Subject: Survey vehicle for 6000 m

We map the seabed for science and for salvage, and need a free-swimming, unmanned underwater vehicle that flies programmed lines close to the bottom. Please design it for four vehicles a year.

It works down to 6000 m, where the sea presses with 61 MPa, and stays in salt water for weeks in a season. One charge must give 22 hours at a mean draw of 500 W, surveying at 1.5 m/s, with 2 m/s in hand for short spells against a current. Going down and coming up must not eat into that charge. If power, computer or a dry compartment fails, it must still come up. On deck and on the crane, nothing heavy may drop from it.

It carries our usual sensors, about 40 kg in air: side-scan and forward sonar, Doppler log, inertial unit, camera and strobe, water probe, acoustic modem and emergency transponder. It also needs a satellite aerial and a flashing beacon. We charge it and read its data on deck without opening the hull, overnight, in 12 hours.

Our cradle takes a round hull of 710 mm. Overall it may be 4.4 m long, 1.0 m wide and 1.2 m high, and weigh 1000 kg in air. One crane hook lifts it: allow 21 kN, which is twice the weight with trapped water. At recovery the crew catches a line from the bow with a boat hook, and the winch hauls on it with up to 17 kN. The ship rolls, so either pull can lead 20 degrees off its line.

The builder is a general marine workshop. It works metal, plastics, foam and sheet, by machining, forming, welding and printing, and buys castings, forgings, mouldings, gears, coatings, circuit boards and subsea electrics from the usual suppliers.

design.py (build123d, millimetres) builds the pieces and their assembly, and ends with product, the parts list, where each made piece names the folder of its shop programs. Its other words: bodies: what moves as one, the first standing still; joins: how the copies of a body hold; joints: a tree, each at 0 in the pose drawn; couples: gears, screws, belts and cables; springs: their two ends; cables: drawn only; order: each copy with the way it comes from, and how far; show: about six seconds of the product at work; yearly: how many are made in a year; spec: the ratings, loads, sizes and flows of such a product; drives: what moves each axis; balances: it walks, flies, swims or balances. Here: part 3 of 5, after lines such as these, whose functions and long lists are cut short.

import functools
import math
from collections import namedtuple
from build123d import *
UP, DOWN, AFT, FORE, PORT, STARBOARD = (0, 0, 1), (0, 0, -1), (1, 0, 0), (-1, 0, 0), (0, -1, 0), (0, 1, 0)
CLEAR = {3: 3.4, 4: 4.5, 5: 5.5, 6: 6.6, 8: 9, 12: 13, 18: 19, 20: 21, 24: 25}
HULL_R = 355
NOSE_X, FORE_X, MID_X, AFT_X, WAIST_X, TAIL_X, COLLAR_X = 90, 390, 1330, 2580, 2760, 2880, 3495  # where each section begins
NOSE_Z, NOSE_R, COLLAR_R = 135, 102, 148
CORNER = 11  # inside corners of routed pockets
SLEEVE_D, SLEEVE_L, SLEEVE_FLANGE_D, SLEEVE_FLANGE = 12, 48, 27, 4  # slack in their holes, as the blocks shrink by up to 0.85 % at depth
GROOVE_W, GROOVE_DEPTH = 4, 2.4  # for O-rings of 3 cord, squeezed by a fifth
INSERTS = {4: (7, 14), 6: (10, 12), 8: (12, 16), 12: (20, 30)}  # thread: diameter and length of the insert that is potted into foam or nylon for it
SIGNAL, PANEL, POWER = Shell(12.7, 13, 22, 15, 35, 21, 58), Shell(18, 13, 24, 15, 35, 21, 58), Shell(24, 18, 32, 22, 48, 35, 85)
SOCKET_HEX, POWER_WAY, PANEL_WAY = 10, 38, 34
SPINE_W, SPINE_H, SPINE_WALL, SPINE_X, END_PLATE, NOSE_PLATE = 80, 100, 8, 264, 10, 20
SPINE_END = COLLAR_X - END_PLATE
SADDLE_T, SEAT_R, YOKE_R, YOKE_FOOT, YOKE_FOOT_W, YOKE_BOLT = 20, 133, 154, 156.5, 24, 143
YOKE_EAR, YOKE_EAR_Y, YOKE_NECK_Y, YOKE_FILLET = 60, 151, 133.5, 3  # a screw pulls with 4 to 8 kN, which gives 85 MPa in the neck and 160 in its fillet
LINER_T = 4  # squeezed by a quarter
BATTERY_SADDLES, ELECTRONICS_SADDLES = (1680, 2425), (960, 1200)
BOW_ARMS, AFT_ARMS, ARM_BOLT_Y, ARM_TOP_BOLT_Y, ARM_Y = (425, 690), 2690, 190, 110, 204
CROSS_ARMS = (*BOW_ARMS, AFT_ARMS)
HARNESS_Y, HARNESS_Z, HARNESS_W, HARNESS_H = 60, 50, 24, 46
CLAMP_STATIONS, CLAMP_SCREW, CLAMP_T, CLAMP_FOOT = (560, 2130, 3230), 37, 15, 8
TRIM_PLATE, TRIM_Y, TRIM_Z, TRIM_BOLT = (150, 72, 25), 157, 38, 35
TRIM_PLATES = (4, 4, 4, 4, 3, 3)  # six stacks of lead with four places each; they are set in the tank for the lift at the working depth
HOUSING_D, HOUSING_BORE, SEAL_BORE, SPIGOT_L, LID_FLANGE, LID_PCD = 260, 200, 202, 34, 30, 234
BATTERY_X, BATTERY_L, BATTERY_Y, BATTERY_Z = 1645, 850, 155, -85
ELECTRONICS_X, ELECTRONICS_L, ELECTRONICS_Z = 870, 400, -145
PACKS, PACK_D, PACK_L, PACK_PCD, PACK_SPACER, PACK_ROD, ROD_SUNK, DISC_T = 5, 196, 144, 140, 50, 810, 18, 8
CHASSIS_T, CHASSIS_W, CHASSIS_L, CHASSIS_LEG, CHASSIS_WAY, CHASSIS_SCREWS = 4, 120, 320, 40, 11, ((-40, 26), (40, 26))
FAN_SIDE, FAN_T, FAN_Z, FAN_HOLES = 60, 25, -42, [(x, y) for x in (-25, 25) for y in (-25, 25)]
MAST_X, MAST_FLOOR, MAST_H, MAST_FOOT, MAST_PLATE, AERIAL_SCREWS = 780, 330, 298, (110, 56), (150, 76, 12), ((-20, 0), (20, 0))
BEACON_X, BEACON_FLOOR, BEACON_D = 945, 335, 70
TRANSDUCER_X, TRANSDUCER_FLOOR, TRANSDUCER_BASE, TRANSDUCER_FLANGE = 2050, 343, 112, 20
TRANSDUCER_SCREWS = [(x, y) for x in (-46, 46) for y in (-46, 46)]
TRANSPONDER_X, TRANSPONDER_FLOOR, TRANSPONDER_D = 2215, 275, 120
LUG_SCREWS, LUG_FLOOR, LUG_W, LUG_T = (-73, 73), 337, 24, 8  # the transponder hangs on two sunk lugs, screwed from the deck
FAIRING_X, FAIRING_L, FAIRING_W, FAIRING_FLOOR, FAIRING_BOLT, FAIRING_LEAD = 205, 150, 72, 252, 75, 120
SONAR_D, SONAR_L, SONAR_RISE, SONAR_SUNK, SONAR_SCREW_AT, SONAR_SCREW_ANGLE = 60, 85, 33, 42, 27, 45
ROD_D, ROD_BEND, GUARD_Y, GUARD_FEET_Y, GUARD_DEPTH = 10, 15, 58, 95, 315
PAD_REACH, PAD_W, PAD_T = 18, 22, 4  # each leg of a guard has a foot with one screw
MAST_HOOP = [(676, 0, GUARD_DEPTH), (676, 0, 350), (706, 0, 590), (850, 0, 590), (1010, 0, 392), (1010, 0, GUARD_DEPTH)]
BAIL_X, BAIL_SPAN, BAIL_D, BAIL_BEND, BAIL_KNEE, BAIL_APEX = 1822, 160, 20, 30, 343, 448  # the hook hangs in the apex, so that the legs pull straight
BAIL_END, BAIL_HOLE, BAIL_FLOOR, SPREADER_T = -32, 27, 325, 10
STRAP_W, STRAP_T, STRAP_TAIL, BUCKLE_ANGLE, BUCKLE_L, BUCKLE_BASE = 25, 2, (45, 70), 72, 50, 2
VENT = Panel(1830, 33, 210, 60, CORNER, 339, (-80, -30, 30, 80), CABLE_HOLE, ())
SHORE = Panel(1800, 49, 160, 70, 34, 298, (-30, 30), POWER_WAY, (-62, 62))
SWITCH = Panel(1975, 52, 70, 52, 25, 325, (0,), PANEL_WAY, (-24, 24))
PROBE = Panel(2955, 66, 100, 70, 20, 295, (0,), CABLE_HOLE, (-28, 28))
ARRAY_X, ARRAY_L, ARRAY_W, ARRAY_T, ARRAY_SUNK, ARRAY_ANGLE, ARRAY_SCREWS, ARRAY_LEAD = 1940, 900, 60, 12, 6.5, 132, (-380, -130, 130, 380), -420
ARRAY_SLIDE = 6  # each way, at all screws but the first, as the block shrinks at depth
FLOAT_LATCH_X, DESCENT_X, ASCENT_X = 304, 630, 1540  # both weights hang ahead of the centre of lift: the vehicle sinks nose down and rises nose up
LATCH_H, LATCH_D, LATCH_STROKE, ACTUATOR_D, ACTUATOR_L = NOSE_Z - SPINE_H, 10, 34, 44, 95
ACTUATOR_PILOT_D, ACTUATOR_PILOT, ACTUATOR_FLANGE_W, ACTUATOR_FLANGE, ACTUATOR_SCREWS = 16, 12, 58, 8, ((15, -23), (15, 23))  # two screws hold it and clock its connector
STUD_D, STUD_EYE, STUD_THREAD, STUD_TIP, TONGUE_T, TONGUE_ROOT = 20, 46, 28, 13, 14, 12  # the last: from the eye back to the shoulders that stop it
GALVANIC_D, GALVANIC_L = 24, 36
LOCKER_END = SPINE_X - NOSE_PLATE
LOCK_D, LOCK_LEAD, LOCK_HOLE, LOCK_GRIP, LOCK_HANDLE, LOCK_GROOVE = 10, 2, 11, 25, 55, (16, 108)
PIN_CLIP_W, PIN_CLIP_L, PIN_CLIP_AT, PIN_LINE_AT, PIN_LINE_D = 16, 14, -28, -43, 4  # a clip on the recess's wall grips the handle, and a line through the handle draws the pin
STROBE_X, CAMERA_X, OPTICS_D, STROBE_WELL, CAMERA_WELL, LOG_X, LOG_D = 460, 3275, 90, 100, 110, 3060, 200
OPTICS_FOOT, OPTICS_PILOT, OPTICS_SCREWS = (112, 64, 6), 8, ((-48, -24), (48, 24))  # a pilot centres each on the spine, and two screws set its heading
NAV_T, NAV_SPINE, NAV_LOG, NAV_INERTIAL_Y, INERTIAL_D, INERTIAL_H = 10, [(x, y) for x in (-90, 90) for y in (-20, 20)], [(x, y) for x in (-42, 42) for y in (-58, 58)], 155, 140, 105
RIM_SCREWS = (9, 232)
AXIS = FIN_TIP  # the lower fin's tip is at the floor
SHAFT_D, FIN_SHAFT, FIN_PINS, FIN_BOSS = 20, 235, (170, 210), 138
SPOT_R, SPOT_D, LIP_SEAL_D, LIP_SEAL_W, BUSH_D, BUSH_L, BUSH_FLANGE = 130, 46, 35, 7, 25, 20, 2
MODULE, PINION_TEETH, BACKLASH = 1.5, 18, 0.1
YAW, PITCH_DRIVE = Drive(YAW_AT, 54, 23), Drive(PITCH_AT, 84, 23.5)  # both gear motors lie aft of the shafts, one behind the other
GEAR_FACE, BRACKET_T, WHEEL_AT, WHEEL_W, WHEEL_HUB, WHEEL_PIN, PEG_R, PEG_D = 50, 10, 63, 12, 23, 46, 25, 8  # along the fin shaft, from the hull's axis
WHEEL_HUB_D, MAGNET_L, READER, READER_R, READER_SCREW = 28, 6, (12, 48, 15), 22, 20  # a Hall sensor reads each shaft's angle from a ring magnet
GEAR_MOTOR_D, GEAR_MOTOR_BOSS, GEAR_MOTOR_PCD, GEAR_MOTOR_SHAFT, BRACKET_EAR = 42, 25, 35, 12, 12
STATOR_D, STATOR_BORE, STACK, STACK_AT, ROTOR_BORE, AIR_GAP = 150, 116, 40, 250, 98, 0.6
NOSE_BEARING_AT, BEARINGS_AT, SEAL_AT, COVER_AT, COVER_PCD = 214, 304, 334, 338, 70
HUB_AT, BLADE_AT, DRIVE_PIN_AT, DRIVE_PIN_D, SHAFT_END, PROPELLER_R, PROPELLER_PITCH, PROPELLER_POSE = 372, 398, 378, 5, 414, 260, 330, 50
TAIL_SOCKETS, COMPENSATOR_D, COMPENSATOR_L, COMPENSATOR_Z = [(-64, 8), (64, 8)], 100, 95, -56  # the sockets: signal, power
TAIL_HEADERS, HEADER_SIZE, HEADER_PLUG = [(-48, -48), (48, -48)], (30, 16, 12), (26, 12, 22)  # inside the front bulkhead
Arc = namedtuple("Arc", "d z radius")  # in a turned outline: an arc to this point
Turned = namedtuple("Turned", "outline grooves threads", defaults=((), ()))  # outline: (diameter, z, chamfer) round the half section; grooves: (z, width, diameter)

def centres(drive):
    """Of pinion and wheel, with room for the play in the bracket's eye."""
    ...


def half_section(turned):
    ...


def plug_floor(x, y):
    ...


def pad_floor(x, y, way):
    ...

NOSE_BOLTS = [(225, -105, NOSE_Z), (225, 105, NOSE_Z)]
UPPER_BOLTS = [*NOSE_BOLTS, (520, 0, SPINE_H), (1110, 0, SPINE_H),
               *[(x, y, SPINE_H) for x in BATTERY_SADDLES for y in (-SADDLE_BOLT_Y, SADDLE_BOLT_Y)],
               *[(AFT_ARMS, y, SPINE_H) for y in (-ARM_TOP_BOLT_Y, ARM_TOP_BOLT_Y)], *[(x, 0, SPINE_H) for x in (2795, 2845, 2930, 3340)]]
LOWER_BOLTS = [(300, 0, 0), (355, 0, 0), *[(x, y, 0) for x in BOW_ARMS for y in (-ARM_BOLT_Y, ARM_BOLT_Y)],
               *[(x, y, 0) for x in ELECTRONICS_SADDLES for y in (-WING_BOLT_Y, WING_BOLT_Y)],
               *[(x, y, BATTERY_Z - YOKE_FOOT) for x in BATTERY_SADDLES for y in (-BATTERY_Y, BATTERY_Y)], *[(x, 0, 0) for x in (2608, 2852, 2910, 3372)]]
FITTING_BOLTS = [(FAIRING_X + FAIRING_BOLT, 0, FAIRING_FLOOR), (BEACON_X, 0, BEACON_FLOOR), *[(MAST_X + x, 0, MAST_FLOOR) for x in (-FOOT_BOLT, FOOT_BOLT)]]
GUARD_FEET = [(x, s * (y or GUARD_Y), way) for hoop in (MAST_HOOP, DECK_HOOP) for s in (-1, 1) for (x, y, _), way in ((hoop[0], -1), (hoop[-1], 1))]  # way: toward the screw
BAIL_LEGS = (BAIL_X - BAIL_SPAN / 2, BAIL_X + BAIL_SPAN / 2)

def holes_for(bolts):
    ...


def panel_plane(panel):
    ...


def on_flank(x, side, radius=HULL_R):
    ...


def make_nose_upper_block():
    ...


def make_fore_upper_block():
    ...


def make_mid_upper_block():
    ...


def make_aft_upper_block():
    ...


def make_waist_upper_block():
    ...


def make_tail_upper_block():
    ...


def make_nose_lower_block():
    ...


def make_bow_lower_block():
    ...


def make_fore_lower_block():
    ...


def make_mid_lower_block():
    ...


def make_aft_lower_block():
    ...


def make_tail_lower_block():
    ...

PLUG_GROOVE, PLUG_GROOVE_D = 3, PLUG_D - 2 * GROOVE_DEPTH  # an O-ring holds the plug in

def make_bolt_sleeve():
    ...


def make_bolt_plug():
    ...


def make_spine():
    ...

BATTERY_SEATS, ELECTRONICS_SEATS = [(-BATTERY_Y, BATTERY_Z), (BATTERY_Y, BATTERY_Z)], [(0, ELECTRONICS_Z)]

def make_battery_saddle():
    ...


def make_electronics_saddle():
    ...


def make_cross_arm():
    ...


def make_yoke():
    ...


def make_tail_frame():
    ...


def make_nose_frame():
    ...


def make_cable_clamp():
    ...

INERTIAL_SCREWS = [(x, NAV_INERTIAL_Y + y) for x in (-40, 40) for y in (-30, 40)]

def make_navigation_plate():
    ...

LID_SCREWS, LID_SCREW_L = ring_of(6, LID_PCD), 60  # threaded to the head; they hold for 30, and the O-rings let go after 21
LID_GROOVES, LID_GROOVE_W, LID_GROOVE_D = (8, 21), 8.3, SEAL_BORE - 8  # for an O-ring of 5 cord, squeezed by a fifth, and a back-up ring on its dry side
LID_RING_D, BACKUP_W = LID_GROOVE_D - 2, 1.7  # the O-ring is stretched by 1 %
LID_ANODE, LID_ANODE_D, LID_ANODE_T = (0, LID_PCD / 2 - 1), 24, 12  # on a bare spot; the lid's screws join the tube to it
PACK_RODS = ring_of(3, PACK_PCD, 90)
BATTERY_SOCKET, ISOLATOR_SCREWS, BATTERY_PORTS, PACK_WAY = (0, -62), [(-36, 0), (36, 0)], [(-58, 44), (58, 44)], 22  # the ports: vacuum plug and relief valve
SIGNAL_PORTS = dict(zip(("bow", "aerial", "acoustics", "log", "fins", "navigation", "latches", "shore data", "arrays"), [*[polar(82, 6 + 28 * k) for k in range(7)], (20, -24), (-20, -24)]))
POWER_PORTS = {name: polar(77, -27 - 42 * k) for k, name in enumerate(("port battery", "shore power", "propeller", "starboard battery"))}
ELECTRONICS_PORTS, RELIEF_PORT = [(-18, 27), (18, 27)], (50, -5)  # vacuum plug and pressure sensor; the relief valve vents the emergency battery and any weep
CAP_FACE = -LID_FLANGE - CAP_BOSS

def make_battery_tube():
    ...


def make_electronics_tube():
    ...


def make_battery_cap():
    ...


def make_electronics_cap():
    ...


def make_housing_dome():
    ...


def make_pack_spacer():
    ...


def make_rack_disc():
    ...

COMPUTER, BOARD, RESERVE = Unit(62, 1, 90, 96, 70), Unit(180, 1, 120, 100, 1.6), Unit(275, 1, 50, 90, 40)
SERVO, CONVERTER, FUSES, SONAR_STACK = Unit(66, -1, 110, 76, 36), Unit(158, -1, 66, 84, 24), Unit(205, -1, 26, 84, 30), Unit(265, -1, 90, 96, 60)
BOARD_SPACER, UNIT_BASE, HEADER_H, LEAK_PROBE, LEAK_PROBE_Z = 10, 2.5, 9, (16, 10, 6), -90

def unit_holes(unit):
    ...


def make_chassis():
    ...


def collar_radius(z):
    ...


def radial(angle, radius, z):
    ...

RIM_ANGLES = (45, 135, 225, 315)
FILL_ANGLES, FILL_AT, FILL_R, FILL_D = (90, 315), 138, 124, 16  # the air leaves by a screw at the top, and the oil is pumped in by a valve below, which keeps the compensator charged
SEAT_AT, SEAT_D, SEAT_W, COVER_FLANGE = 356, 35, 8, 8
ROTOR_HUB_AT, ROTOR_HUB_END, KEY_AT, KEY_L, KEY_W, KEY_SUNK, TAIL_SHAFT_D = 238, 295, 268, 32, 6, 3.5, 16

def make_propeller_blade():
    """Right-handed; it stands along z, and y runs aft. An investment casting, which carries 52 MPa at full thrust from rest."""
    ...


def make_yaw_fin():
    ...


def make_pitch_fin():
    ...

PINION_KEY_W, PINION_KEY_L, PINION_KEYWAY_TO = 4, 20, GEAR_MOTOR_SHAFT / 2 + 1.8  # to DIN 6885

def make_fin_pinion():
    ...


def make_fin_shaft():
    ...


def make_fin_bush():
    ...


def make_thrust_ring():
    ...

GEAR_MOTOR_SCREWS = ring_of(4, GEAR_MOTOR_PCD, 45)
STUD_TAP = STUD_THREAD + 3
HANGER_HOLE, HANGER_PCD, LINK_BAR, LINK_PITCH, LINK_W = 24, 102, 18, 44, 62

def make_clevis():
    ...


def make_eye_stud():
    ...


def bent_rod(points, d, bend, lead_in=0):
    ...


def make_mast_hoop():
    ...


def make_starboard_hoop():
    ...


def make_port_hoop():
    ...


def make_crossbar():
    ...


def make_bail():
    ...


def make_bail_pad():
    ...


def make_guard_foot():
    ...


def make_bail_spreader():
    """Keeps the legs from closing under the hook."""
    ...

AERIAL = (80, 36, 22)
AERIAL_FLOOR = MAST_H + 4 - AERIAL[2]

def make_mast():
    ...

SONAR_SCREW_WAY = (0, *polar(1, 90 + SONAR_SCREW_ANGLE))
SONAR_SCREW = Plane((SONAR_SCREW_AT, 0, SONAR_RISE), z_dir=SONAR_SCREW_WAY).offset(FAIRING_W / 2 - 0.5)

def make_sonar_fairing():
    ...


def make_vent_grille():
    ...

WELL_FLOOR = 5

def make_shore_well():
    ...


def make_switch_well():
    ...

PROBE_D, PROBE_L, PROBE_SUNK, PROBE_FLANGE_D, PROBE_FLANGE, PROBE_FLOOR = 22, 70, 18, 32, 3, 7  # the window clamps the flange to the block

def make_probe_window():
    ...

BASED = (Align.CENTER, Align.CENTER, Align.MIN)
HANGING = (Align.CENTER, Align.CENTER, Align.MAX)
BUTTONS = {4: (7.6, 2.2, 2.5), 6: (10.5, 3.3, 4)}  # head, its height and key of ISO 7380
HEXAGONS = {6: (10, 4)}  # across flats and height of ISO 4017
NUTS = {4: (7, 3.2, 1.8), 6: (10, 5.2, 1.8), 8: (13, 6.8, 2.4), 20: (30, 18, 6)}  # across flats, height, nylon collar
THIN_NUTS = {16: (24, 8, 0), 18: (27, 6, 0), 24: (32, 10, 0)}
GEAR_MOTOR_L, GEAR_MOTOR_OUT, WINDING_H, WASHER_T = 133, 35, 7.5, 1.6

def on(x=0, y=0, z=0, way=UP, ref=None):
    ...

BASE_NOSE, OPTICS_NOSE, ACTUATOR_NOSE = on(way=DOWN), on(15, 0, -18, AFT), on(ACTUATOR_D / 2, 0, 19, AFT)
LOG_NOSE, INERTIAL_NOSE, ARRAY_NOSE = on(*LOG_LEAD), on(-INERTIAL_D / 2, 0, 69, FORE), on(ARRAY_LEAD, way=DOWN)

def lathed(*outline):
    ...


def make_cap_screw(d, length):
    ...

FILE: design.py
@functools.cache
def make_hexagon_screw(d, length):
    flats, height = HEXAGONS[d]
    with BuildPart() as screw:
        revolve(lathed((0, -length), (d, -length, d / 12), (d, 0), (0, 0)), Axis.Z)
        with BuildSketch():
            RegularPolygon(flats / 2, 6, major_radius=False)
        extrude(amount=height)
    return screw.part


@functools.cache
def make_countersunk_screw(d, length):
    with BuildPart() as screw:
        revolve(lathed((0, -length), (d, -length, d / 12), (d, -0.62 * d), (2.24 * d, 0), (0, 0)), Axis.Z)
        with BuildSketch():
            RegularPolygon(d / 3, 6, major_radius=False)
        extrude(amount=-0.4 * d, mode=Mode.SUBTRACT)
    return screw.part


@functools.cache
def make_button_screw(d, length):
    head, height, key = BUTTONS[d]
    with BuildPart() as screw:
        revolve(lathed((0, -length), (d, -length, d / 12), (d, 0), (head, 0), (head, 0.15 * height), Arc(1.2 * key, height, 0.62 * head), (0, height)), Axis.Z)
        with BuildSketch(Plane.XY.offset(height)):
            RegularPolygon(key / 2, 6, major_radius=False)
        extrude(amount=-0.6 * height, mode=Mode.SUBTRACT)
    return screw.part


@functools.cache
def make_nut(d, thin=False):
    flats, height, collar = (THIN_NUTS if thin else NUTS)[d]
    with BuildPart() as nut:
        with BuildSketch():
            RegularPolygon(flats / 2, 6, major_radius=False)
            Circle(d / 2, mode=Mode.SUBTRACT)
        extrude(amount=height)
        if collar:
            revolve(lathed((d, height), (0.94 * flats, height), (0.8 * flats, height + collar), (d, height + collar)), Axis.Z)
    return nut.part


@functools.cache
def make_ring(bore, outside, length):
    with BuildPart() as ring:
        Cylinder(outside / 2, length, align=BASED)
        Cylinder(bore / 2, length, align=BASED, mode=Mode.SUBTRACT)
    return ring.part


@functools.cache
def make_pin(d, length):
    with BuildPart() as pin:
        revolve(lathed((0, 0), (d, 0, d / 10), (d, length, d / 10), (0, length)), Axis.Z)
    return pin.part


@functools.cache
def make_spring_pin(d, length):
    with BuildPart() as pin:
        revolve(lathed((0.6 * d, 0), (0.8 * d, 0), (d, d / 5), (d, length - d / 5), (0.8 * d, length), (0.6 * d, length)), Axis.Z)
        Box(0.12 * d, d, length, align=(Align.CENTER, Align.MAX, Align.MIN), mode=Mode.SUBTRACT)
    return pin.part


def make_insert(size):
    return make_ring(size, *INSERTS[size])


@functools.cache
def nose(shell=SIGNAL, boss=True):
    """The keyed half of a connector, on a face at z = 0."""
    with BuildPart() as body:
        with Locations((0, 0, SOCKET_HEX)):
            if boss:
                Cylinder(shell.plug / 2 - 1, SOCKET_HEX + 4, align=HANGING)
        revolve(lathed((0, SOCKET_HEX), (shell.nose, SOCKET_HEX), (shell.nose, shell.nose_end, 1), (0, shell.nose_end)), Axis.Z)
        with Locations((shell.nose / 2 + 0.5, 0, shell.nose_end)):
            Box(3, 3, 12, align=HANGING, mode=Mode.SUBTRACT)  # keyway
    return body.part


def make_rod(d, length):
    with BuildPart() as rod:
        Cylinder(d / 2, length, align=HANGING)
    return rod.part


@functools.cache
def make_o_ring(bore, cord):
    with BuildPart() as ring:
        Torus((bore + cord) / 2, cord / 2)
    return ring.part


def make_key():
    with BuildPart() as key:
        with BuildSketch():
            SlotOverall(KEY_L, KEY_W)
        extrude(amount=KEY_W)
    return key.part


def make_board_spacer():
    with BuildPart() as spacer:
        with BuildSketch():
            RegularPolygon(2.75, 6, major_radius=False)
        extrude(amount=BOARD_SPACER)
        Cylinder(1.5, 3.5, align=HANGING)
        with Locations((0, 0, BOARD_SPACER)):
            Cylinder(1.5, 7, align=HANGING, mode=Mode.SUBTRACT)
    return spacer.part


def make_lip_seal():
    r, h, w = SHAFT_D / 2, (LIP_SEAL_D - SHAFT_D) / 2, LIP_SEAL_W
    rim = [(0.93, 0), (1, 0.1), (1, 0.9), (0.93, 1), (0.76, 1), (0.72, 0.95), (0.72, 0.28)]
    lip = [(0.3, 0.28), (0.25, 0.42), (0.36, 0.6), (0.36, 0.88), (0.3, 0.95), (0.23, 0.95), (0, 0.72), (0.205, 0.28), (0.22, 0)]
    with BuildPart() as seal:
        revolve(lathed(*[(2 * (r + a * h), b * w) for a, b in rim], *[(2 * (r + a * w), b * w) for a, b in lip]), Axis.Z)
    return seal.part


SEAL_GRIP = 0.08  # of the rubber in the bellows and round the seat


def make_seal_bellows():
    with BuildPart() as bellows:
        revolve(half_section(Turned([(SHAFT_D - SEAL_GRIP, SEAL_AT), (32, SEAL_AT, 1), (32, SEAT_AT - 3), (28, SEAT_AT - 3), (28, SEAT_AT), (SHAFT_D - SEAL_GRIP, SEAT_AT)], [(SEAL_AT + z, 2, 26) for z in (4, 8, 12)])), Axis.Z)
    return bellows.part


def make_stator():
    with BuildPart() as stack:
        add(make_ring(STATOR_BORE, STATOR_D, STACK))
        with PolarLocations(STATOR_BORE / 2, 36):
            Box(2.4, 1.2, STACK, align=BASED, mode=Mode.SUBTRACT)
    return stack.part


def make_end_winding():
    with BuildPart() as winding:
        revolve(lathed((STATOR_BORE + 3, 0, 1.5), (STATOR_D - 6, 0, 1.5), (STATOR_D - 6, WINDING_H, 1.5), (STATOR_BORE + 3, WINDING_H, 1.5)), Axis.Z)
    return winding.part


def make_gear_motor():
    with BuildPart() as case:
        revolve(lathed((0, -GEAR_MOTOR_L), (40, -GEAR_MOTOR_L, 1), (40, -66), (GEAR_MOTOR_D, -66, 0.5), (GEAR_MOTOR_D, 0, 0.4),
                       (GEAR_MOTOR_BOSS, 0), (GEAR_MOTOR_BOSS, 4), (GEAR_MOTOR_SHAFT + 0.1, 4), (GEAR_MOTOR_SHAFT + 0.1, -15), (0, -15)), Axis.Z)
        with Locations(GEAR_MOTOR_SCREWS):
            Cylinder(2, 10, align=HANGING, mode=Mode.SUBTRACT)
    return case.part


def make_gear_motor_shaft():
    with BuildPart() as shaft:
        revolve(lathed((0, -15), (GEAR_MOTOR_SHAFT, -15), (GEAR_MOTOR_SHAFT, GEAR_MOTOR_OUT, 0.4), (0, GEAR_MOTOR_OUT)), Axis.Z)
        with BuildSketch(Plane((0, 0, GEAR_MOTOR_OUT - 1.5 - PINION_KEY_L / 2), x_dir=UP, z_dir=AFT)):
            SlotOverall(PINION_KEY_L, PINION_KEY_W)
        extrude(amount=PINION_KEYWAY_TO - 0.3)
    return shaft.part


def make_latch_actuator():
    with BuildPart() as case:
        with BuildSketch():
            RectangleRounded(ACTUATOR_D + 1, ACTUATOR_FLANGE_W, 5)
            with Locations(ACTUATOR_SCREWS):
                Circle(CLEAR[5] / 2, mode=Mode.SUBTRACT)
        extrude(amount=ACTUATOR_FLANGE)
        revolve(lathed((0, -ACTUATOR_PILOT), (ACTUATOR_PILOT_D - 0.05, -ACTUATOR_PILOT, 0.8), (ACTUATOR_PILOT_D - 0.05, 0), (ACTUATOR_D, 0), (ACTUATOR_D, ACTUATOR_L, 3), (0, ACTUATOR_L)), Axis.Z)
        Cylinder(LATCH_D / 2 + 0.05, 2 * (20 + LATCH_STROKE), mode=Mode.SUBTRACT)
        add(ACTUATOR_NOSE * nose())
    return case.part


def make_latch_rod():
    with BuildPart() as rod:
        revolve(lathed((0, -62), (LATCH_D, -62, 1.5), (LATCH_D, 20), (0, 20)), Axis.Z)
    return rod.part


def ported(shell, *outline):
    """A fitting whose hexagon bears on z = 0, with its thread below."""
    with BuildPart() as fitting:
        with BuildSketch():
            RegularPolygon(shell.flats / 2, 6, major_radius=False)
        extrude(amount=SOCKET_HEX)
        Cylinder(shell.thread / 2, shell.shank, align=HANGING)
        if outline:
            revolve(lathed(*outline), Axis.Z)
    return fitting.part


def behind(shell):
    """The place of the second nose, on a fitting that leads through a panel."""
    return on(0, 0, SOCKET_HEX - shell.shank, DOWN)


@functools.cache
def make_socket(shell, through=False):
    with BuildPart() as socket:
        add([ported(shell), nose(shell, False)])
        if through:
            add(behind(shell) * nose(shell, False))
    return socket.part


def plug_body(shell, *back):
    with BuildPart() as plug:
        revolve(lathed((shell.nose, SOCKET_HEX + 3), (shell.plug, SOCKET_HEX + 3, 1), *back, (0, shell.nose_end), (shell.nose, shell.nose_end)), Axis.Z)
        with Locations((shell.nose / 2 + 0.3, 0, shell.nose_end)):
            Box(2.4, 2.8, 10, align=HANGING)  # key
    return plug.part


@functools.cache
def make_cable_plug(shell):
    return plug_body(shell, (shell.plug, shell.nose_end + 7), (0.6 * shell.plug, shell.plug_end), (0, shell.plug_end))


def make_dummy_plug(shell):
    return plug_body(shell, (shell.plug, shell.nose_end + 2, 1), (0, shell.nose_end + 2))


def make_vacuum_plug():
    return ported(SIGNAL)


def make_relief_valve():
    with BuildPart() as valve:
        add(ported(SIGNAL, (0, SOCKET_HEX), (20, SOCKET_HEX), (20, 24, 2), (0, 24)))
        with Locations((0, 0, 16)):
            Cylinder(4, 16 + SIGNAL.shank, align=HANGING, mode=Mode.SUBTRACT)
            with PolarLocations(10, 4):
                Box(4, 4, 4, mode=Mode.SUBTRACT)  # outlets
    return valve.part


def make_pressure_sensor():
    return ported(SIGNAL, (0, SOCKET_HEX), (19, SOCKET_HEX), (19, 40, 1), (4, 40), (4, 34), (0, 34))


def make_main_switch():
    with BuildPart() as switch:
        add([ported(PANEL, (0, SOCKET_HEX), (26, SOCKET_HEX), (26, 13, 1), (0, 13)), behind(PANEL) * nose(PANEL, False)])
        with BuildSketch(Plane.XY.offset(13)):
            SlotOverall(23, 7)
        extrude(amount=9)
    return switch.part


def make_fill_valve():
    with BuildPart() as valve:
        with BuildSketch():
            RegularPolygon(5, 6, major_radius=False)
        extrude(amount=4)
        revolve(lathed((3, -18), (8, -18, 0.6), (8, 0), (7, 0), (7, 9, 0.5), (0, 9), (0, -2), (3, -2)), Axis.Z)
    return valve.part

def make_tail_header():
    with BuildPart() as header:
        Box(*HEADER_SIZE, align=BASED)
        with Locations((0, 0, 4)):
            Box(*HEADER_PLUG, align=BASED, mode=Mode.SUBTRACT)
        with Locations((6, HEADER_PLUG[1] / 2, 4)):
            Box(3, 3, HEADER_SIZE[2] - 4, align=BASED)  # key
    return header.part


def make_tail_plug():
    with BuildPart() as plug:
        Box(*HEADER_PLUG, align=BASED)
        with Locations((6, HEADER_PLUG[1] / 2, 0)):
            Box(3.2, 3.2, HEADER_SIZE[2], align=BASED, mode=Mode.SUBTRACT)
    return plug.part


def make_angle_sensor():
    with BuildPart() as sensor:
        Box(*READER, align=HANGING)
        with Locations((0, -READER_SCREW), (0, READER_SCREW)):
            Cylinder(CLEAR[3] / 2, READER[2], align=HANGING, mode=Mode.SUBTRACT)
    return sensor.part


def make_galvanic_link():
    with BuildPart() as link:
        revolve(lathed((0, -GALVANIC_L - STUD_THREAD), (12, -GALVANIC_L - STUD_THREAD, 1), (12, -GALVANIC_L), (GALVANIC_D, -GALVANIC_L, 1), (GALVANIC_D, 0, 1), (12, 0), (12, -STUD_TAP), (0, -STUD_TAP)), Axis.Z)
    return link.part


def make_water_probe():
    with BuildPart() as probe:
        add([make_pin(PROBE_D, PROBE_L), BASE_NOSE * nose()])
        with Locations((0, 0, PROBE_L - PROBE_SUNK)):
            Cylinder(PROBE_FLANGE_D / 2, PROBE_FLANGE, align=BASED)
    return probe.part


def make_forward_sonar():
    with BuildPart() as sonar:
        add([make_dome(SONAR_D, SONAR_L), BASE_NOSE * nose()])
        with Locations(on(SONAR_D / 2, 0, SONAR_SUNK - SONAR_SCREW_AT, AFT)):
            Cylinder(2.5, 18, mode=Mode.SUBTRACT)
    return sonar.part


def make_compensator():
    with BuildPart() as case:
        revolve(lathed((5, -13), (12.7, -13), (12.7, 0), (COMPENSATOR_D, 0, 3), (COMPENSATOR_D, COMPENSATOR_L, 8), (8, COMPENSATOR_L), (8, 80), (0, 80), (0, 20), (5, 20)), Axis.Z)
    return case.part


def make_pack():
    with BuildPart() as pack:
        revolve(lathed((0, 0), (PACK_D, 0, 3), (PACK_D, PACK_L, 3), (0, PACK_L)), Axis.Z)
        with Locations(PACK_RODS):
            Cylinder(4.3, PACK_L, align=BASED, mode=Mode.SUBTRACT)
        with Locations(BATTERY_SOCKET):
            Cylinder(PACK_WAY / 2, PACK_L, align=BASED, mode=Mode.SUBTRACT)
    return pack.part


def make_trim_plate():
    with BuildPart() as plate:
        with BuildSketch():
            RectangleRounded(*TRIM_PLATE[:2], 6)
            with Locations((-TRIM_BOLT, 0), (TRIM_BOLT, 0)):
                Circle(CLEAR[8] / 2, mode=Mode.SUBTRACT)
        extrude(amount=TRIM_PLATE[2])
    return plate.part


def make_fan():
    with BuildPart() as fan:
        with BuildSketch():
            RectangleRounded(FAN_SIDE, FAN_SIDE, 4)
            Circle(FAN_SIDE / 2 - 1.5, mode=Mode.SUBTRACT)
            Circle(15.5)
            with Locations(FAN_HOLES):
                Circle(4.3 / 2, mode=Mode.SUBTRACT)
        extrude(amount=FAN_T)
        Box(FAN_SIDE, 4, 3, align=BASED)
        with PolarLocations(21, 7), Locations(Location((0, 0, FAN_T / 2 + 1), (50, 0, 0))):
            Box(13, 1, 22)
    return fan.part


def make_leak_probe():
    with BuildPart() as probe:
        Box(*LEAK_PROBE, align=BASED)
    return probe.part


def make_cable_bush():
    with BuildPart() as bush:
        revolve(lathed((7, -CHASSIS_T), (CHASSIS_WAY, -CHASSIS_T, 0.5), (CHASSIS_WAY, 0), (15, 0), (15, 1.5), (7, 1.5, 0.5)), Axis.Z)
    return bush.part


def make_pin_clip():
    """Drawn with its jaws spread, as they let the handle pass."""
    with BuildPart() as clip:
        Box(PIN_CLIP_W, PIN_CLIP_L, LOCK_GRIP + LOCK_D / 2, align=BASED)
        with Locations((0, 0, LOCK_GRIP - LOCK_D / 2 - 0.1)):
            Box(LOCK_D + 0.2, PIN_CLIP_L, LOCK_D + 1, align=BASED, mode=Mode.SUBTRACT)
    return clip.part


def make_isolator():
    with BuildPart() as isolator:
        Box(86, 50, 3, align=BASED)
        Box(58, 50, 44, align=BASED)
        with Locations(ISOLATOR_SCREWS):
            Cylinder(CLEAR[5] / 2, 3, align=BASED, mode=Mode.SUBTRACT)
    return isolator.part


def make_unit(unit, cards=0):
    with BuildPart() as module:
        Box(unit.length, unit.width, UNIT_BASE, align=BASED)
        Box(unit.length - 16 * bool(cards), unit.width - 16 - 12 * bool(cards), unit.height, align=BASED)
        for k in range(cards):
            with Locations((0, 0, unit.height * (k + 1) / cards)):
                Box(unit.length, unit.width - 16, 1.6, align=HANGING)
        with Locations(unit_holes(unit)):
            Cylinder(CLEAR[3] / 2, UNIT_BASE, align=BASED, mode=Mode.SUBTRACT)
    return module.part


def make_optics(length):
    with BuildPart() as unit:
        revolve(lathed((0, 6 - length), (66, 6 - length), (72, -length), (OPTICS_D, -length, 2), (OPTICS_D, -32, 4), (30, -32), (30, 0), (OPTICS_PILOT - 0.1, 0), (OPTICS_PILOT - 0.1, 7, 1), (0, 7)), Axis.Z)
        with BuildSketch():
            RectangleRounded(*OPTICS_FOOT[:2], 8)
            with Locations(OPTICS_SCREWS):
                Circle(CLEAR[6] / 2, mode=Mode.SUBTRACT)
        extrude(amount=-OPTICS_FOOT[2])
        add(OPTICS_NOSE * nose())
    return unit.part


def make_doppler_log():
    with BuildPart() as log:
        revolve(lathed((0, -275), (30, -275), (LOG_D, -226), (LOG_D, -190, 3), (168, -190), (168, 0, 1), (0, 0)), Axis.Z)
        with Locations([Plane(radial(a, 58, -250), z_dir=radial(a, 0.5, -0.866)) for a in RIM_ANGLES]):
            Cylinder(36, 16)
        with Locations(NAV_LOG):
            Cylinder(4, 16, align=HANGING, mode=Mode.SUBTRACT)
        add(LOG_NOSE * nose())
    return log.part


def make_inertial_unit():
    with BuildPart() as unit:
        revolve(lathed((0, 0), (INERTIAL_D, 0, 1), (INERTIAL_D, INERTIAL_H, 12), (0, INERTIAL_H)), Axis.Z)
        with Locations([(x, y - NAV_INERTIAL_Y) for x, y in INERTIAL_SCREWS]):
            Cylinder(4, 16, align=BASED, mode=Mode.SUBTRACT)
        add(INERTIAL_NOSE * nose())
    return unit.part


def make_array():
    with BuildPart() as array:
        with BuildSketch(Plane.XY.offset(-3)):
            SlotOverall(ARRAY_L, ARRAY_W)
        extrude(amount=ARRAY_T + 3)
        fillet(array.edges().group_by(Axis.Z)[-1], 6)
        with Locations(Plane((0, 0, -HULL_R), z_dir=AFT)):
            Cylinder(HULL_R, 2 * ARRAY_L, mode=Mode.SUBTRACT)
        for d, floor in ((CLEAR[6], -3), (13, ARRAY_T - ARRAY_SUNK)):
            with BuildSketch(Plane.XY.offset(floor)):
                with Locations((ARRAY_SCREWS[0], 0)):
                    Circle(d / 2)
                with Locations([(x, 0) for x in ARRAY_SCREWS[1:]]):
                    SlotCenterToCenter(2 * ARRAY_SLIDE, d)
            extrude(amount=2 * ARRAY_T, mode=Mode.SUBTRACT)
        add(ARRAY_NOSE * nose())
    return array.part


def make_transducer():
    with BuildPart() as unit:
        with BuildSketch():
            RectangleRounded(TRANSDUCER_BASE, TRANSDUCER_BASE, CORNER + 1)
            with Locations(TRANSDUCER_SCREWS):
                Circle(CLEAR[6] / 2, mode=Mode.SUBTRACT)
        extrude(amount=TRANSDUCER_FLANGE)
        revolve(lathed((0, TRANSDUCER_FLANGE), (104, TRANSDUCER_FLANGE), (104, 88, 8), (0, 88)), Axis.Z)
        add(BASE_NOSE * nose())
    return unit.part


def make_transponder():
    with BuildPart() as unit:
        Cylinder(TRANSPONDER_D / 2, 171, align=BASED)
        fillet(unit.edges().group_by(Axis.Z)[-1], 12)
        with BuildSketch(Plane.XY.offset(LUG_FLOOR - TRANSPONDER_FLOOR)):
            SlotCenterToCenter(2 * LUG_SCREWS[1], LUG_W)
            with Locations([(x, 0) for x in LUG_SCREWS]):
                Circle(CLEAR[6] / 2, mode=Mode.SUBTRACT)
        extrude(amount=LUG_T)
        add(BASE_NOSE * nose())
    return unit.part


def make_beacon():
    with BuildPart() as beacon:
        revolve(lathed((0, 0), (BEACON_D, 0), (BEACON_D, 24, 3), (46, 24), (46, 52, 1), (0, 52)), Axis.Z)
        Cylinder(4, 17, align=BASED, mode=Mode.SUBTRACT)
        add(bent_rod([(-29, 0, 20), (-29, 0, 96), (29, 0, 96), (29, 0, 20)], 4, 26))  # wire guard
    return beacon.part


def make_dome(d, length):
    with BuildPart() as dome:
        revolve(lathed((0, 0), (d, 0), (d, length - d / 2), Arc(0, length, d / 2)), Axis.Z)
    return dome.part


def make_aerial():
    with BuildPart() as aerial:
        with BuildSketch():
            RectangleRounded(*AERIAL[:2], 14)
        extrude(amount=AERIAL[2])
        fillet(aerial.edges().group_by(Axis.Z)[-1], 3)
        with Locations(AERIAL_SCREWS):
            Cylinder(CLEAR[4] / 2, AERIAL[2], align=BASED, mode=Mode.SUBTRACT)
        add(BASE_NOSE * nose())
    return aerial.part


def make_buckle():
    with BuildPart() as buckle:
        Box(STRAP_W + 10, BUCKLE_L, 12, align=BASED)
        chamfer(buckle.edges().group_by(Axis.Z)[-1], 3)
        with Locations((0, 0, BUCKLE_BASE)):
            Box(STRAP_W + 0.4, BUCKLE_L, STRAP_T, align=BASED, mode=Mode.SUBTRACT)
    return buckle.part


def make_strap():
    """Round the hull and through the buckle, which stands at the origin."""
    with BuildPart() as strap:
        with BuildSketch(Plane.YZ) as loop:
            for r, mode in ((HULL_R + STRAP_T, Mode.ADD), (HULL_R, Mode.SUBTRACT)):
                corner = Vector(BUCKLE_L / 2 + 1, r + BUCKLE_BASE)
                leaves = corner.normalized().rotate(Axis.Z, -math.degrees(math.acos(r / corner.length))) * r
                with BuildLine(Location((0, -HULL_R))):
                    Polyline((leaves.X, leaves.Y), (corner.X, corner.Y), (-corner.X, corner.Y), (-leaves.X, leaves.Y))
                    ThreePointArc((-leaves.X, leaves.Y), (0, -r), (leaves.X, leaves.Y))
                make_face(mode=mode)
        extrude(loop.sketch, STRAP_W / 2, both=True)
        with BuildSketch(Plane.XY.offset(BUCKLE_BASE)) as loose_end:
            edge = [(-STRAP_W / 2, -BUCKLE_L / 2 - 0.5), (STRAP_W / 2, -BUCKLE_L / 2 - 0.5)]
            Polygon(*edge, *[(x + STRAP_TAIL[0], y - STRAP_TAIL[1]) for x, y in reversed(edge)], align=None)
        extrude(loose_end.sketch, STRAP_T, dir=UP)
    return strap.part


def make_chain():
    """Three links that hang from the origin."""
    bend, straight = (LINK_W - LINK_BAR) / 2, LINK_PITCH + 2 * LINK_BAR - LINK_W
    with BuildPart() as link:
        with BuildSketch(Plane.XZ):
            SlotCenterToCenter(straight, LINK_W, rotation=90)
            SlotCenterToCenter(straight, 2 * bend - LINK_BAR, rotation=90, mode=Mode.SUBTRACT)
        extrude(amount=LINK_BAR / 2, both=True)
        fillet(link.faces().filter_by(Plane.XZ).edges(), LINK_BAR / 2 - 1)
    with BuildPart() as chain:
        for k in range(3):
            add(Location((0, 0, -LINK_PITCH / 2 - k * (LINK_PITCH + 1)), (0, 0, 90 * k)) * link.part)
    return chain.part


# ---------------------------------------------------------------- places
HULL = Location((0, 0, AXIS))


def at(x, y, z, way=UP, ref=None):
    return HULL * on(x, y, z, way, ref)


def along(x, y=0, z=0):
    return at(x, y, z, AFT, STARBOARD)


TAIL, NOSE = along(COLLAR_X), along(0, 0, NOSE_Z)
GEARING = (YAW, PITCH_DRIVE)
DRIVES = [at(COLLAR_X + gears.at, 0, 0, way, FORE) for gears, way in zip(GEARING, (UP, STARBOARD))]
BRACKETS = [drive * Pos(-centres(gears), 0, GEAR_FACE) for drive, gears in zip(DRIVES, GEARING)]
PINIONS = [drive * Pos(-centres(gears), 0, 0) * Rot(0, 0, 180 / PINION_TEETH) for drive, gears in zip(DRIVES, GEARING)]
READERS = [drive * Pos(-READER_R, 0, GEAR_FACE) for drive in DRIVES]
ROOTS = [drive * on(way=way, ref=AFT) for drive in DRIVES for way in (UP, DOWN)]
FINS = [at(COLLAR_X, 0, 0, way, AFT) for way in (UP, DOWN, STARBOARD, PORT)]
PROPELLER = TAIL * Rot(0, 0, PROPELLER_POSE)
BLADES = [PROPELLER * on(0, 0, BLADE_AT, way, ref) for way, ref in ((AFT, STARBOARD), (FORE, PORT))]
BATTERIES = [along(BATTERY_X, y, z) for y, z in BATTERY_SEATS]
ELECTRONICS = at(ELECTRONICS_X + ELECTRONICS_L, 0, ELECTRONICS_Z, FORE, PORT)
CAPS = [*BATTERIES, ELECTRONICS]
DOMES = [cap * on(0, 0, length, DOWN, FORE) for cap, length in zip(CAPS, (BATTERY_L, BATTERY_L, ELECTRONICS_L))]
CHASSIS = ELECTRONICS * on(0, 0, SPIGOT_L, STARBOARD, UP)
SEATS = [*[(x, y, z) for y, z in BATTERY_SEATS for x in BATTERY_SADDLES], *[(x, 0, ELECTRONICS_Z) for x in ELECTRONICS_SADDLES]]
CLEVISES = [at(FLOAT_LATCH_X, 0, SPINE_H, UP, AFT), at(DESCENT_X, 0, 0, DOWN, FORE), at(ASCENT_X, 0, 0, DOWN, FORE)]
ACTUATORS = [clevis * on(0, SPINE_W / 2, LATCH_H, STARBOARD, DOWN) for clevis in CLEVISES]
CLAMPS = [at(x - CLAMP_T / 2, s * SPINE_W / 2, HARNESS_Z, AFT, (0, 0, -s)) for x in CLAMP_STATIONS for s in (-1, 1)]
ARRAYS = [at(*on_flank(ARRAY_X, s), on_flank(0, s, 1), AFT) for s in (-1, 1)]
BOLTS = [*[at(*bolt) for bolt in UPPER_BOLTS], *[at(*bolt, DOWN) for bolt in (*LOWER_BOLTS, *FITTING_BOLTS)]]
RIM = [TAIL * on(*radial(a, collar_radius(z) - 0.3, z), radial(a, 1, 0)) for z in RIM_SCREWS for a in RIM_ANGLES]
FILL, FILL_VALVE = [TAIL * on(*radial(a, FILL_R, FILL_AT), radial(a, 1, 0)) for a in FILL_ANGLES]
STACKS = [at(x + way[0] * SADDLE_T / 2, y, TRIM_Z, way, STARBOARD) for x, way in zip((BOW_ARMS[1], *ELECTRONICS_SADDLES), (FORE, FORE, AFT)) for y in (-TRIM_Y, TRIM_Y)]
STACK_BOLTS = [stack * Pos(x, 0, count * TRIM_PLATE[2]) for stack, count in zip(STACKS, TRIM_PLATES) for x in (-TRIM_BOLT, TRIM_BOLT)]
FAN = ELECTRONICS * Pos(0, FAN_Z, SPIGOT_L + CHASSIS_L + DISC_T)
PLUGS = [at(x, y, plug_floor(x, y)) for x, y, _ in holes_for(UPPER_BOLTS)]
CROSSBARS = [(720, 590), (840, 590), (MAST_HOOP[-1][0], 378), (2017, 470), (2260, 470)]
FEET = [at(x, y, pad_floor(x, y, way), UP, (way, 0, 0)) for x, y, way in GUARD_FEET]
UNITS = [COMPUTER, RESERVE, SERVO, CONVERTER, FUSES, SONAR_STACK]
AERIAL_PLACE, FAIRING_PLACE = at(MAST_X, 0, MAST_FLOOR + AERIAL_FLOOR), at(FAIRING_X, 0, FAIRING_FLOOR)
SONAR_PLACE = FAIRING_PLACE * on(SONAR_SUNK, 0, SONAR_RISE, FORE, SONAR_SCREW_WAY)
TRANSDUCER_PLACE, TRANSPONDER_PLACE = at(TRANSDUCER_X, 0, TRANSDUCER_FLOOR), at(TRANSPONDER_X, 0, TRANSPONDER_FLOOR)
STROBE_PLACE, CAMERA_PLACE, LOG_PLACE, INERTIAL_PLACE = at(STROBE_X, 0, 0), at(CAMERA_X, 0, 0, UP, FORE), at(LOG_X, 0, -NAV_T), at(LOG_X, NAV_INERTIAL_Y, 0)
SMALL_INSERTS = [*[foot * on(PAD_REACH, way=DOWN) for foot in FEET], *[TRANSDUCER_PLACE * on(x, y, 0, DOWN) for x, y in TRANSDUCER_SCREWS], *[place * on(x, way=DOWN) for place in ARRAYS for x in ARRAY_SCREWS],
                 *[at(TRANSPONDER_X + x, 0, LUG_FLOOR, DOWN) for x in LUG_SCREWS]]
SCREWED_PANELS = {SHORE: WELL_FLOOR, SWITCH: WELL_FLOOR, PROBE: PROBE_FLOOR}  # and the thickness under their screws' heads
BUCKLE = HULL * Pos(MID_X, 0, 0) * Rot(BUCKLE_ANGLE, 0, 0) * Pos(0, 0, HULL_R)


def panel_place(panel):
    return HULL * panel_plane(panel).location


def unit_place(unit):
    return CHASSIS * (on(unit.at, 0, CHASSIS_T, UP, AFT) if unit.side > 0 else on(unit.at, 0, 0, DOWN, AFT))


def on_lid(lid, spot):
    return lid * on(*spot, -LID_FLANGE, DOWN)


def on_cap(cap, spot):
    return cap * on(*spot, CAP_FACE, DOWN)


PROBE_PLACE, SWITCH_PLACE = panel_place(PROBE) * Pos(0, 0, PROBE_SUNK - PROBE_L), panel_place(SWITCH) * Pos(0, 0, WELL_FLOOR)
SHORE_POWER, SHORE_DATA = [panel_place(SHORE) * Pos(x, 0, WELL_FLOOR) for x in SHORE.holes]
SOCKETS = [*[on_cap(ELECTRONICS, spot) for spot in SIGNAL_PORTS.values()], TAIL * on(*TAIL_SOCKETS[0], 0, DOWN)]
POWER_SOCKETS = [*[on_cap(cap, BATTERY_SOCKET) for cap in BATTERIES], *[on_cap(ELECTRONICS, spot) for spot in POWER_PORTS.values()], TAIL * on(*TAIL_SOCKETS[1], 0, DOWN)]
# Each copy that takes a plug, and the place of its nose
PLUGGED = {**{f"Socket-{k}": place for k, place in enumerate(SOCKETS, 1)},
           "Aerial-1": AERIAL_PLACE * BASE_NOSE, "Transducer-1": TRANSDUCER_PLACE * BASE_NOSE, "Transponder-1": TRANSPONDER_PLACE * BASE_NOSE, "Forward sonar-1": SONAR_PLACE * BASE_NOSE,
           "Strobe-1": STROBE_PLACE * OPTICS_NOSE, "Camera-1": CAMERA_PLACE * OPTICS_NOSE, "Doppler log-1": LOG_PLACE * LOG_NOSE, "Inertial unit-1": INERTIAL_PLACE * INERTIAL_NOSE,
           "Water probe-1": PROBE_PLACE * BASE_NOSE, "Shore data socket-1": SHORE_DATA * behind(PANEL), "Main switch-1": SWITCH_PLACE * behind(PANEL),
           **{f"Side-scan array-{k}": place * ARRAY_NOSE for k, place in enumerate(ARRAYS, 1)}, **{f"Latch actuator-{k}": place * ACTUATOR_NOSE for k, place in enumerate(ACTUATORS, 1)}}
POWER_PLUGGED = {**{f"Power socket-{k}": place for k, place in enumerate(POWER_SOCKETS, 1)}, "Shore power socket-1": SHORE_POWER * behind(POWER)}

if __name__ == "__main__":
    sleeve, bolt_plug, yoke, clamp, guard_foot, relief_valve = make_bolt_sleeve(), make_bolt_plug(), make_yoke(), make_cable_clamp(), make_guard_foot(), make_relief_valve()
    leak_probe, angle_sensor, tail_header, tail_plug = make_leak_probe(), make_angle_sensor(), make_tail_header(), make_tail_plug()
    battery_saddle, electronics_saddle, battery_tube, battery_cap, dome = make_battery_saddle(), make_electronics_saddle(), make_battery_tube(), make_battery_cap(), make_housing_dome()
    pack, pack_rod, pack_spacer, rack_disc, isolator, board_spacer = make_pack(), make_rod(8, PACK_ROD), make_pack_spacer(), make_rack_disc(), make_isolator(), make_board_spacer()
    fin_shaft, pinion, gear_motor, gear_motor_shaft = make_fin_shaft(), make_fin_pinion(), make_gear_motor(), make_gear_motor_shaft()
    bush, lip_seal, thrust_ring, yaw_fin, pitch_fin, blade = make_fin_bush(), make_lip_seal(), make_thrust_ring(), make_yaw_fin(), make_pitch_fin(), make_propeller_blade()
    clevis, actuator, latch_rod, stud, chain, array = make_clevis(), make_latch_actuator(), make_latch_rod(), make_eye_stud(), make_chain(), make_array()
    mast_hoop, crossbar, trim_plate, vacuum_plug, set_screw, cross_arm = make_mast_hoop(), make_crossbar(), make_trim_plate(), make_vacuum_plug(), make_rod(5, 5), make_cross_arm()
    bail_pad = make_bail_pad()
    assembly = Compound(children=[
        HULL * make_spine(),  # Spine-1
        *[along(x - SADDLE_T / 2) * battery_saddle for x in BATTERY_SADDLES],  # Battery saddle
        *[along(x - SADDLE_T / 2) * electronics_saddle for x in ELECTRONICS_SADDLES],  # Electronics saddle
        *[at(x - s * SADDLE_T / 2, 0, 0, (s, 0, 0), (0, s, 0)) * cross_arm for x in CROSS_ARMS for s in (-1, 1)],  # Cross arm
        along(LOCKER_END, 0, NOSE_Z) * make_nose_frame(),  # Nose frame-1
        along(SPINE_END) * make_tail_frame(),  # Tail frame-1
        *[place * clamp for place in CLAMPS],  # Cable clamp
        *[place * on(x, CLAMP_FOOT, CLAMP_T / 2, STARBOARD) * make_cap_screw(5, 16) for place in CLAMPS for x in (-CLAMP_SCREW, CLAMP_SCREW)],  # Clamp screw
        *[stack * Pos(0, 0, k * TRIM_PLATE[2]) * trim_plate for stack, count in zip(STACKS, TRIM_PLATES) for k in range(count)],  # Trim plate
        *[place * make_ring(8.4, 16, WASHER_T) for place in STACK_BOLTS],  # Trim washer
        *[place * Pos(0, 0, WASHER_T) * make_cap_screw(8, 120) for place in STACK_BOLTS[:8]],  # Trim screw
        *[place * Pos(0, 0, WASHER_T) * make_cap_screw(8, 90) for place in STACK_BOLTS[8:]],  # Short trim screw

        HULL * make_nose_upper_block(),  # Nose upper block-1
        HULL * make_fore_upper_block(),  # Fore upper block-1
        HULL * make_mid_upper_block(),  # Mid upper block-1
        HULL * make_aft_upper_block(),  # Aft upper block-1
        HULL * make_waist_upper_block(),  # Waist upper block-1
        HULL * make_tail_upper_block(),  # Tail upper block-1
        HULL * make_nose_lower_block(),  # Nose lower block-1
        HULL * make_bow_lower_block(),  # Bow lower block-1
        HULL * make_fore_lower_block(),  # Fore lower block-1
        HULL * make_mid_lower_block(),  # Mid lower block-1
        HULL * make_aft_lower_block(),  # Aft lower block-1
        HULL * make_tail_lower_block(),  # Tail lower block-1
        *[place * sleeve for place in BOLTS],  # Bolt sleeve
        *[place * Pos(0, 0, SLEEVE_L + SLEEVE_FLANGE) * make_cap_screw(8, 70) for place in BOLTS[:len(NOSE_BOLTS)]],  # Nose bolt
        *[place * Pos(0, 0, SLEEVE_L + SLEEVE_FLANGE) * make_cap_screw(8, 65) for place in BOLTS[len(NOSE_BOLTS):]],  # Block bolt
        *[place * bolt_plug for place in PLUGS],  # Bolt plug
        *[place * Pos(0, 0, PLUG_GROOVE + GROOVE_W / 2) * make_o_ring(PLUG_GROOVE_D, 3) for place in PLUGS],  # Plug O-ring
        BUCKLE * make_strap(),  # Strap-1
        BUCKLE * make_buckle(),  # Buckle-1

        at(MAST_X, 0, MAST_FLOOR) * make_mast(),  # Mast-1
        *[at(*bolt) * make_insert(8) for bolt in (FITTING_BOLTS[0], *FITTING_BOLTS[2:4])],  # Threaded insert
        *[at(*bolt, DOWN) * make_insert(8) for bolt in NOSE_BOLTS],  # Threaded insert
        *[place * make_insert(6) for place in SMALL_INSERTS],  # Small insert
        *[AERIAL_PLACE * on(x, y, 0, DOWN) * make_insert(4) for x, y in AERIAL_SCREWS],  # Aerial insert
        AERIAL_PLACE * make_aerial(),  # Aerial-1
        *[AERIAL_PLACE * Pos(x, y, AERIAL[2]) * make_button_screw(4, 35) for x, y in AERIAL_SCREWS],  # Aerial screw
        at(BEACON_X, 0, BEACON_FLOOR) * make_beacon(),  # Beacon-1
        at(BEACON_X, 0, BEACON_FLOOR + 52) * make_dome(40, 34),  # Beacon lens-1
        *[at(0, y, 0) * mast_hoop for y in (-GUARD_Y, GUARD_Y)],  # Mast hoop
        HULL * make_port_hoop(),  # Port hoop-1
        HULL * make_starboard_hoop(),  # Starboard hoop-1
        *[at(x, 0, z, STARBOARD) * crossbar for x, z in CROSSBARS],  # Crossbar
        *[place * guard_foot for place in FEET],  # Guard foot
        *[place * Pos(PAD_REACH, 0, PAD_T) * make_button_screw(6, 16) for place in FEET],  # Guard screw
        TRANSDUCER_PLACE * make_transducer(),  # Transducer-1
        *[TRANSDUCER_PLACE * Pos(x, y, TRANSDUCER_FLANGE) * make_button_screw(6, 30) for x, y in TRANSDUCER_SCREWS],  # Transducer screw
        TRANSDUCER_PLACE * Pos(0, 0, TRANSDUCER_FLANGE + 2) * make_ring(104, 108, 9),  # Transducer band-1
        TRANSPONDER_PLACE * make_transponder(),  # Transponder-1
        *[at(TRANSPONDER_X + x, 0, LUG_FLOOR + LUG_T) * make_button_screw(6, 20) for x in LUG_SCREWS],  # Transponder screw
        at(BAIL_X, 0, 0) * make_bail(),  # Bail-1
        at(BAIL_X, SPREADER_T / 2, 0, PORT, AFT) * make_bail_spreader(),  # Bail spreader-1
        *[at(BAIL_X, 0, HULL_R, UP, way) * bail_pad for way in (FORE, AFT)],  # Bail pad
        *[at(x, 0, 0, DOWN) * make_ring(21, 37, 3) for x in BAIL_LEGS],  # Bail washer
        *[at(x, 0, -3, DOWN) * make_nut(BAIL_D) for x in BAIL_LEGS],  # Bail nut
        FAIRING_PLACE * make_sonar_fairing(),  # Sonar fairing-1
        SONAR_PLACE * make_forward_sonar(),  # Forward sonar-1
        FAIRING_PLACE * SONAR_SCREW.location * make_countersunk_screw(5, 12),  # Sonar screw-1
        panel_place(VENT) * make_vent_grille(),  # Vent grille-1
        panel_place(SHORE) * make_shore_well(),  # Shore well-1
        panel_place(SWITCH) * make_switch_well(),  # Switch well-1
        SWITCH_PLACE * make_main_switch(),  # Main switch-1
        SHORE_POWER * make_socket(POWER, True),  # Shore power socket-1
        SHORE_DATA * make_socket(PANEL, True),  # Shore data socket-1
        SHORE_POWER * make_dummy_plug(POWER),  # Power dummy plug-1
        SHORE_DATA * make_dummy_plug(PANEL),  # Dummy plug-1
        SHORE_POWER * on(0, 0, -WELL_FLOOR, DOWN) * make_nut(POWER.thread, True),  # Power nut-1
        *[place * on(0, 0, -WELL_FLOOR, DOWN) * make_nut(PANEL.thread, True) for place in (SHORE_DATA, SWITCH_PLACE)],  # Panel nut
        panel_place(PROBE) * make_probe_window(),  # Probe window-1
        PROBE_PLACE * make_water_probe(),  # Water probe-1
        *[panel_place(panel) * on(x, way=DOWN) * make_insert(4) for panel in SCREWED_PANELS for x in panel.screws],  # Panel insert
        *[panel_place(panel) * Pos(x, 0, floor) * make_button_screw(4, 16) for panel, floor in SCREWED_PANELS.items() for x in panel.screws],  # Panel screw

        *[place * array for place in ARRAYS],  # Side-scan array
        *[place * Pos(x, 0, ARRAY_T - ARRAY_SUNK) * make_ring(6.4, 12, WASHER_T) for place in ARRAYS for x in ARRAY_SCREWS],  # Array washer
        *[place * Pos(x, 0, ARRAY_T - ARRAY_SUNK + WASHER_T) * make_button_screw(6, 16) for place in ARRAYS for x in ARRAY_SCREWS],  # Array screw
        STROBE_PLACE * make_optics(160),  # Strobe-1
        CAMERA_PLACE * make_optics(215),  # Camera-1
        *[place * on(x, y, -OPTICS_FOOT[2], DOWN) * make_cap_screw(6, 16) for place in (STROBE_PLACE, CAMERA_PLACE) for x, y in OPTICS_SCREWS],  # Optics screw
        LOG_PLACE * make_navigation_plate(),  # Navigation plate-1
        LOG_PLACE * make_doppler_log(),  # Doppler log-1
        INERTIAL_PLACE * make_inertial_unit(),  # Inertial unit-1
        *[at(LOG_X + x, y, -NAV_T, DOWN) * make_cap_screw(8, 20) for x, y in NAV_SPINE + INERTIAL_SCREWS],  # Navigation screw
        *[at(LOG_X + x, y, 0) * make_cap_screw(8, 20) for x, y in NAV_LOG],  # Navigation screw

        *[place * battery_tube for place in BATTERIES],  # Battery tube
        *[place * battery_cap for place in BATTERIES],  # Battery cap
        ELECTRONICS * make_electronics_tube(),  # Electronics tube-1
        ELECTRONICS * make_electronics_cap(),  # Electronics cap-1
        *[place * dome for place in DOMES],  # Housing dome

        *[lid * Pos(0, 0, z + (LID_GROOVE_W - BACKUP_W) / 2) * make_o_ring(LID_RING_D, 5) for lid in CAPS + DOMES for z in LID_GROOVES],  # Lid O-ring
        *[lid * Pos(0, 0, z + LID_GROOVE_W - BACKUP_W) * make_ring(LID_GROOVE_D, SEAL_BORE, BACKUP_W) for lid in CAPS + DOMES for z in LID_GROOVES],  # Back-up ring
        *[on_lid(lid, spot) * make_hexagon_screw(6, LID_SCREW_L) for lid in CAPS + DOMES for spot in LID_SCREWS],  # Lid screw
        *[on_lid(lid, LID_ANODE) * make_ring(CLEAR[5], LID_ANODE_D, LID_ANODE_T) for lid in CAPS + DOMES],  # Lid anode
        *[on_lid(lid, LID_ANODE) * Pos(0, 0, LID_ANODE_T) * make_cap_screw(5, 20) for lid in CAPS + DOMES],  # Lid anode screw
        *[along(x - SADDLE_T / 2, y, z) * make_ring(HOUSING_D, HOUSING_D + 2 * LINER_T, SADDLE_T) for x, y, z in SEATS],  # Saddle liner
        *[along(x - SADDLE_T / 2, y, z) * yoke for x, y, z in SEATS],  # Yoke
        *[at(x, y + s * YOKE_BOLT, z - YOKE_EAR, DOWN) * make_cap_screw(8, 80) for x, y, z in SEATS for s in (-1, 1)],  # Yoke screw
        *[place * make_socket(SIGNAL) for place in SOCKETS],  # Socket
        *[place * make_socket(POWER) for place in POWER_SOCKETS],  # Power socket
        *[place * make_cable_plug(SIGNAL) for place in PLUGGED.values()],  # Cable plug
        *[place * make_cable_plug(POWER) for place in POWER_PLUGGED.values()],  # Power plug
        *[on_cap(cap, spot) * vacuum_plug for cap, spot in zip(CAPS, (BATTERY_PORTS[0], BATTERY_PORTS[0], ELECTRONICS_PORTS[0]))],  # Vacuum plug
        *[on_cap(cap, spot) * relief_valve for cap, spot in zip(CAPS, (BATTERY_PORTS[1], BATTERY_PORTS[1], RELIEF_PORT))],  # Relief valve
        on_cap(ELECTRONICS, ELECTRONICS_PORTS[1]) * make_pressure_sensor(),  # Pressure sensor-1
        *[cap * Pos(0, LEAK_PROBE_Z, SPIGOT_L) * leak_probe for cap in CAPS],  # Leak probe
        *[cap * Pos(0, 0, SPIGOT_L) * isolator for cap in BATTERIES],  # Isolator
        *[cap * Pos(x, y, SPIGOT_L + 3) * make_cap_screw(5, 12) for cap in BATTERIES for x, y in ISOLATOR_SCREWS],  # Isolator screw
        *[cap * Pos(x, y, SPIGOT_L - ROD_SUNK + PACK_ROD) * pack_rod for cap in BATTERIES for x, y in PACK_RODS],  # Pack rod
        *[cap * Pos(x, y, SPIGOT_L) * pack_spacer for cap in BATTERIES for x, y in PACK_RODS],  # Pack spacer
        *[cap * Pos(0, 0, SPIGOT_L + PACK_SPACER + k * PACK_L) * pack for cap in BATTERIES for k in range(PACKS)],  # Battery pack
        *[cap * Pos(0, 0, SPIGOT_L + z) * rack_disc for cap, z in zip(CAPS, (*[PACK_SPACER + PACKS * PACK_L] * 2, CHASSIS_L))],  # Rack disc
        *[cap * Pos(x, y, SPIGOT_L + PACK_SPACER + PACKS * PACK_L + DISC_T) * make_nut(8) for cap in BATTERIES for x, y in PACK_RODS],  # Pack nut
        CHASSIS * make_chassis(),  # Chassis-1
        CHASSIS * on(CHASSIS_T, *ELECTRONICS_PORTS[1], AFT) * make_cable_bush(),  # Cable bush-1
        *[CHASSIS * on(CHASSIS_T, y, z, AFT) * make_cap_screw(6, 16) for y, z in CHASSIS_SCREWS],  # Chassis screw
        *[CHASSIS * on(CHASSIS_L + DISC_T, y, z, AFT) * make_cap_screw(6, 20) for y, z in CHASSIS_SCREWS],  # Disc screw
        *[CHASSIS * on(CHASSIS_L - CHASSIS_T, y, z, FORE) * make_nut(6) for y, z in CHASSIS_SCREWS],  # Disc nut
        FAN * make_fan(),  # Fan-1
        *[FAN * Pos(x, y, FAN_T) * make_cap_screw(4, 40) for x, y in FAN_HOLES],  # Fan screw
        *[FAN * on(x, y, -DISC_T, DOWN) * make_nut(4) for x, y in FAN_HOLES],  # Fan nut
        unit_place(COMPUTER) * make_unit(COMPUTER, 4),  # Computer-1
        unit_place(RESERVE) * make_unit(RESERVE),  # Emergency battery-1
        unit_place(SERVO) * make_unit(SERVO),  # Servo drive-1
        unit_place(CONVERTER) * make_unit(CONVERTER),  # Converter-1
        unit_place(FUSES) * make_unit(FUSES),  # Fuse block-1
        unit_place(SONAR_STACK) * make_unit(SONAR_STACK, 3),  # Sonar electronics-1
        *[unit_place(BOARD) * Pos(x, y) * board_spacer for x, y in unit_holes(BOARD)],  # Board spacer
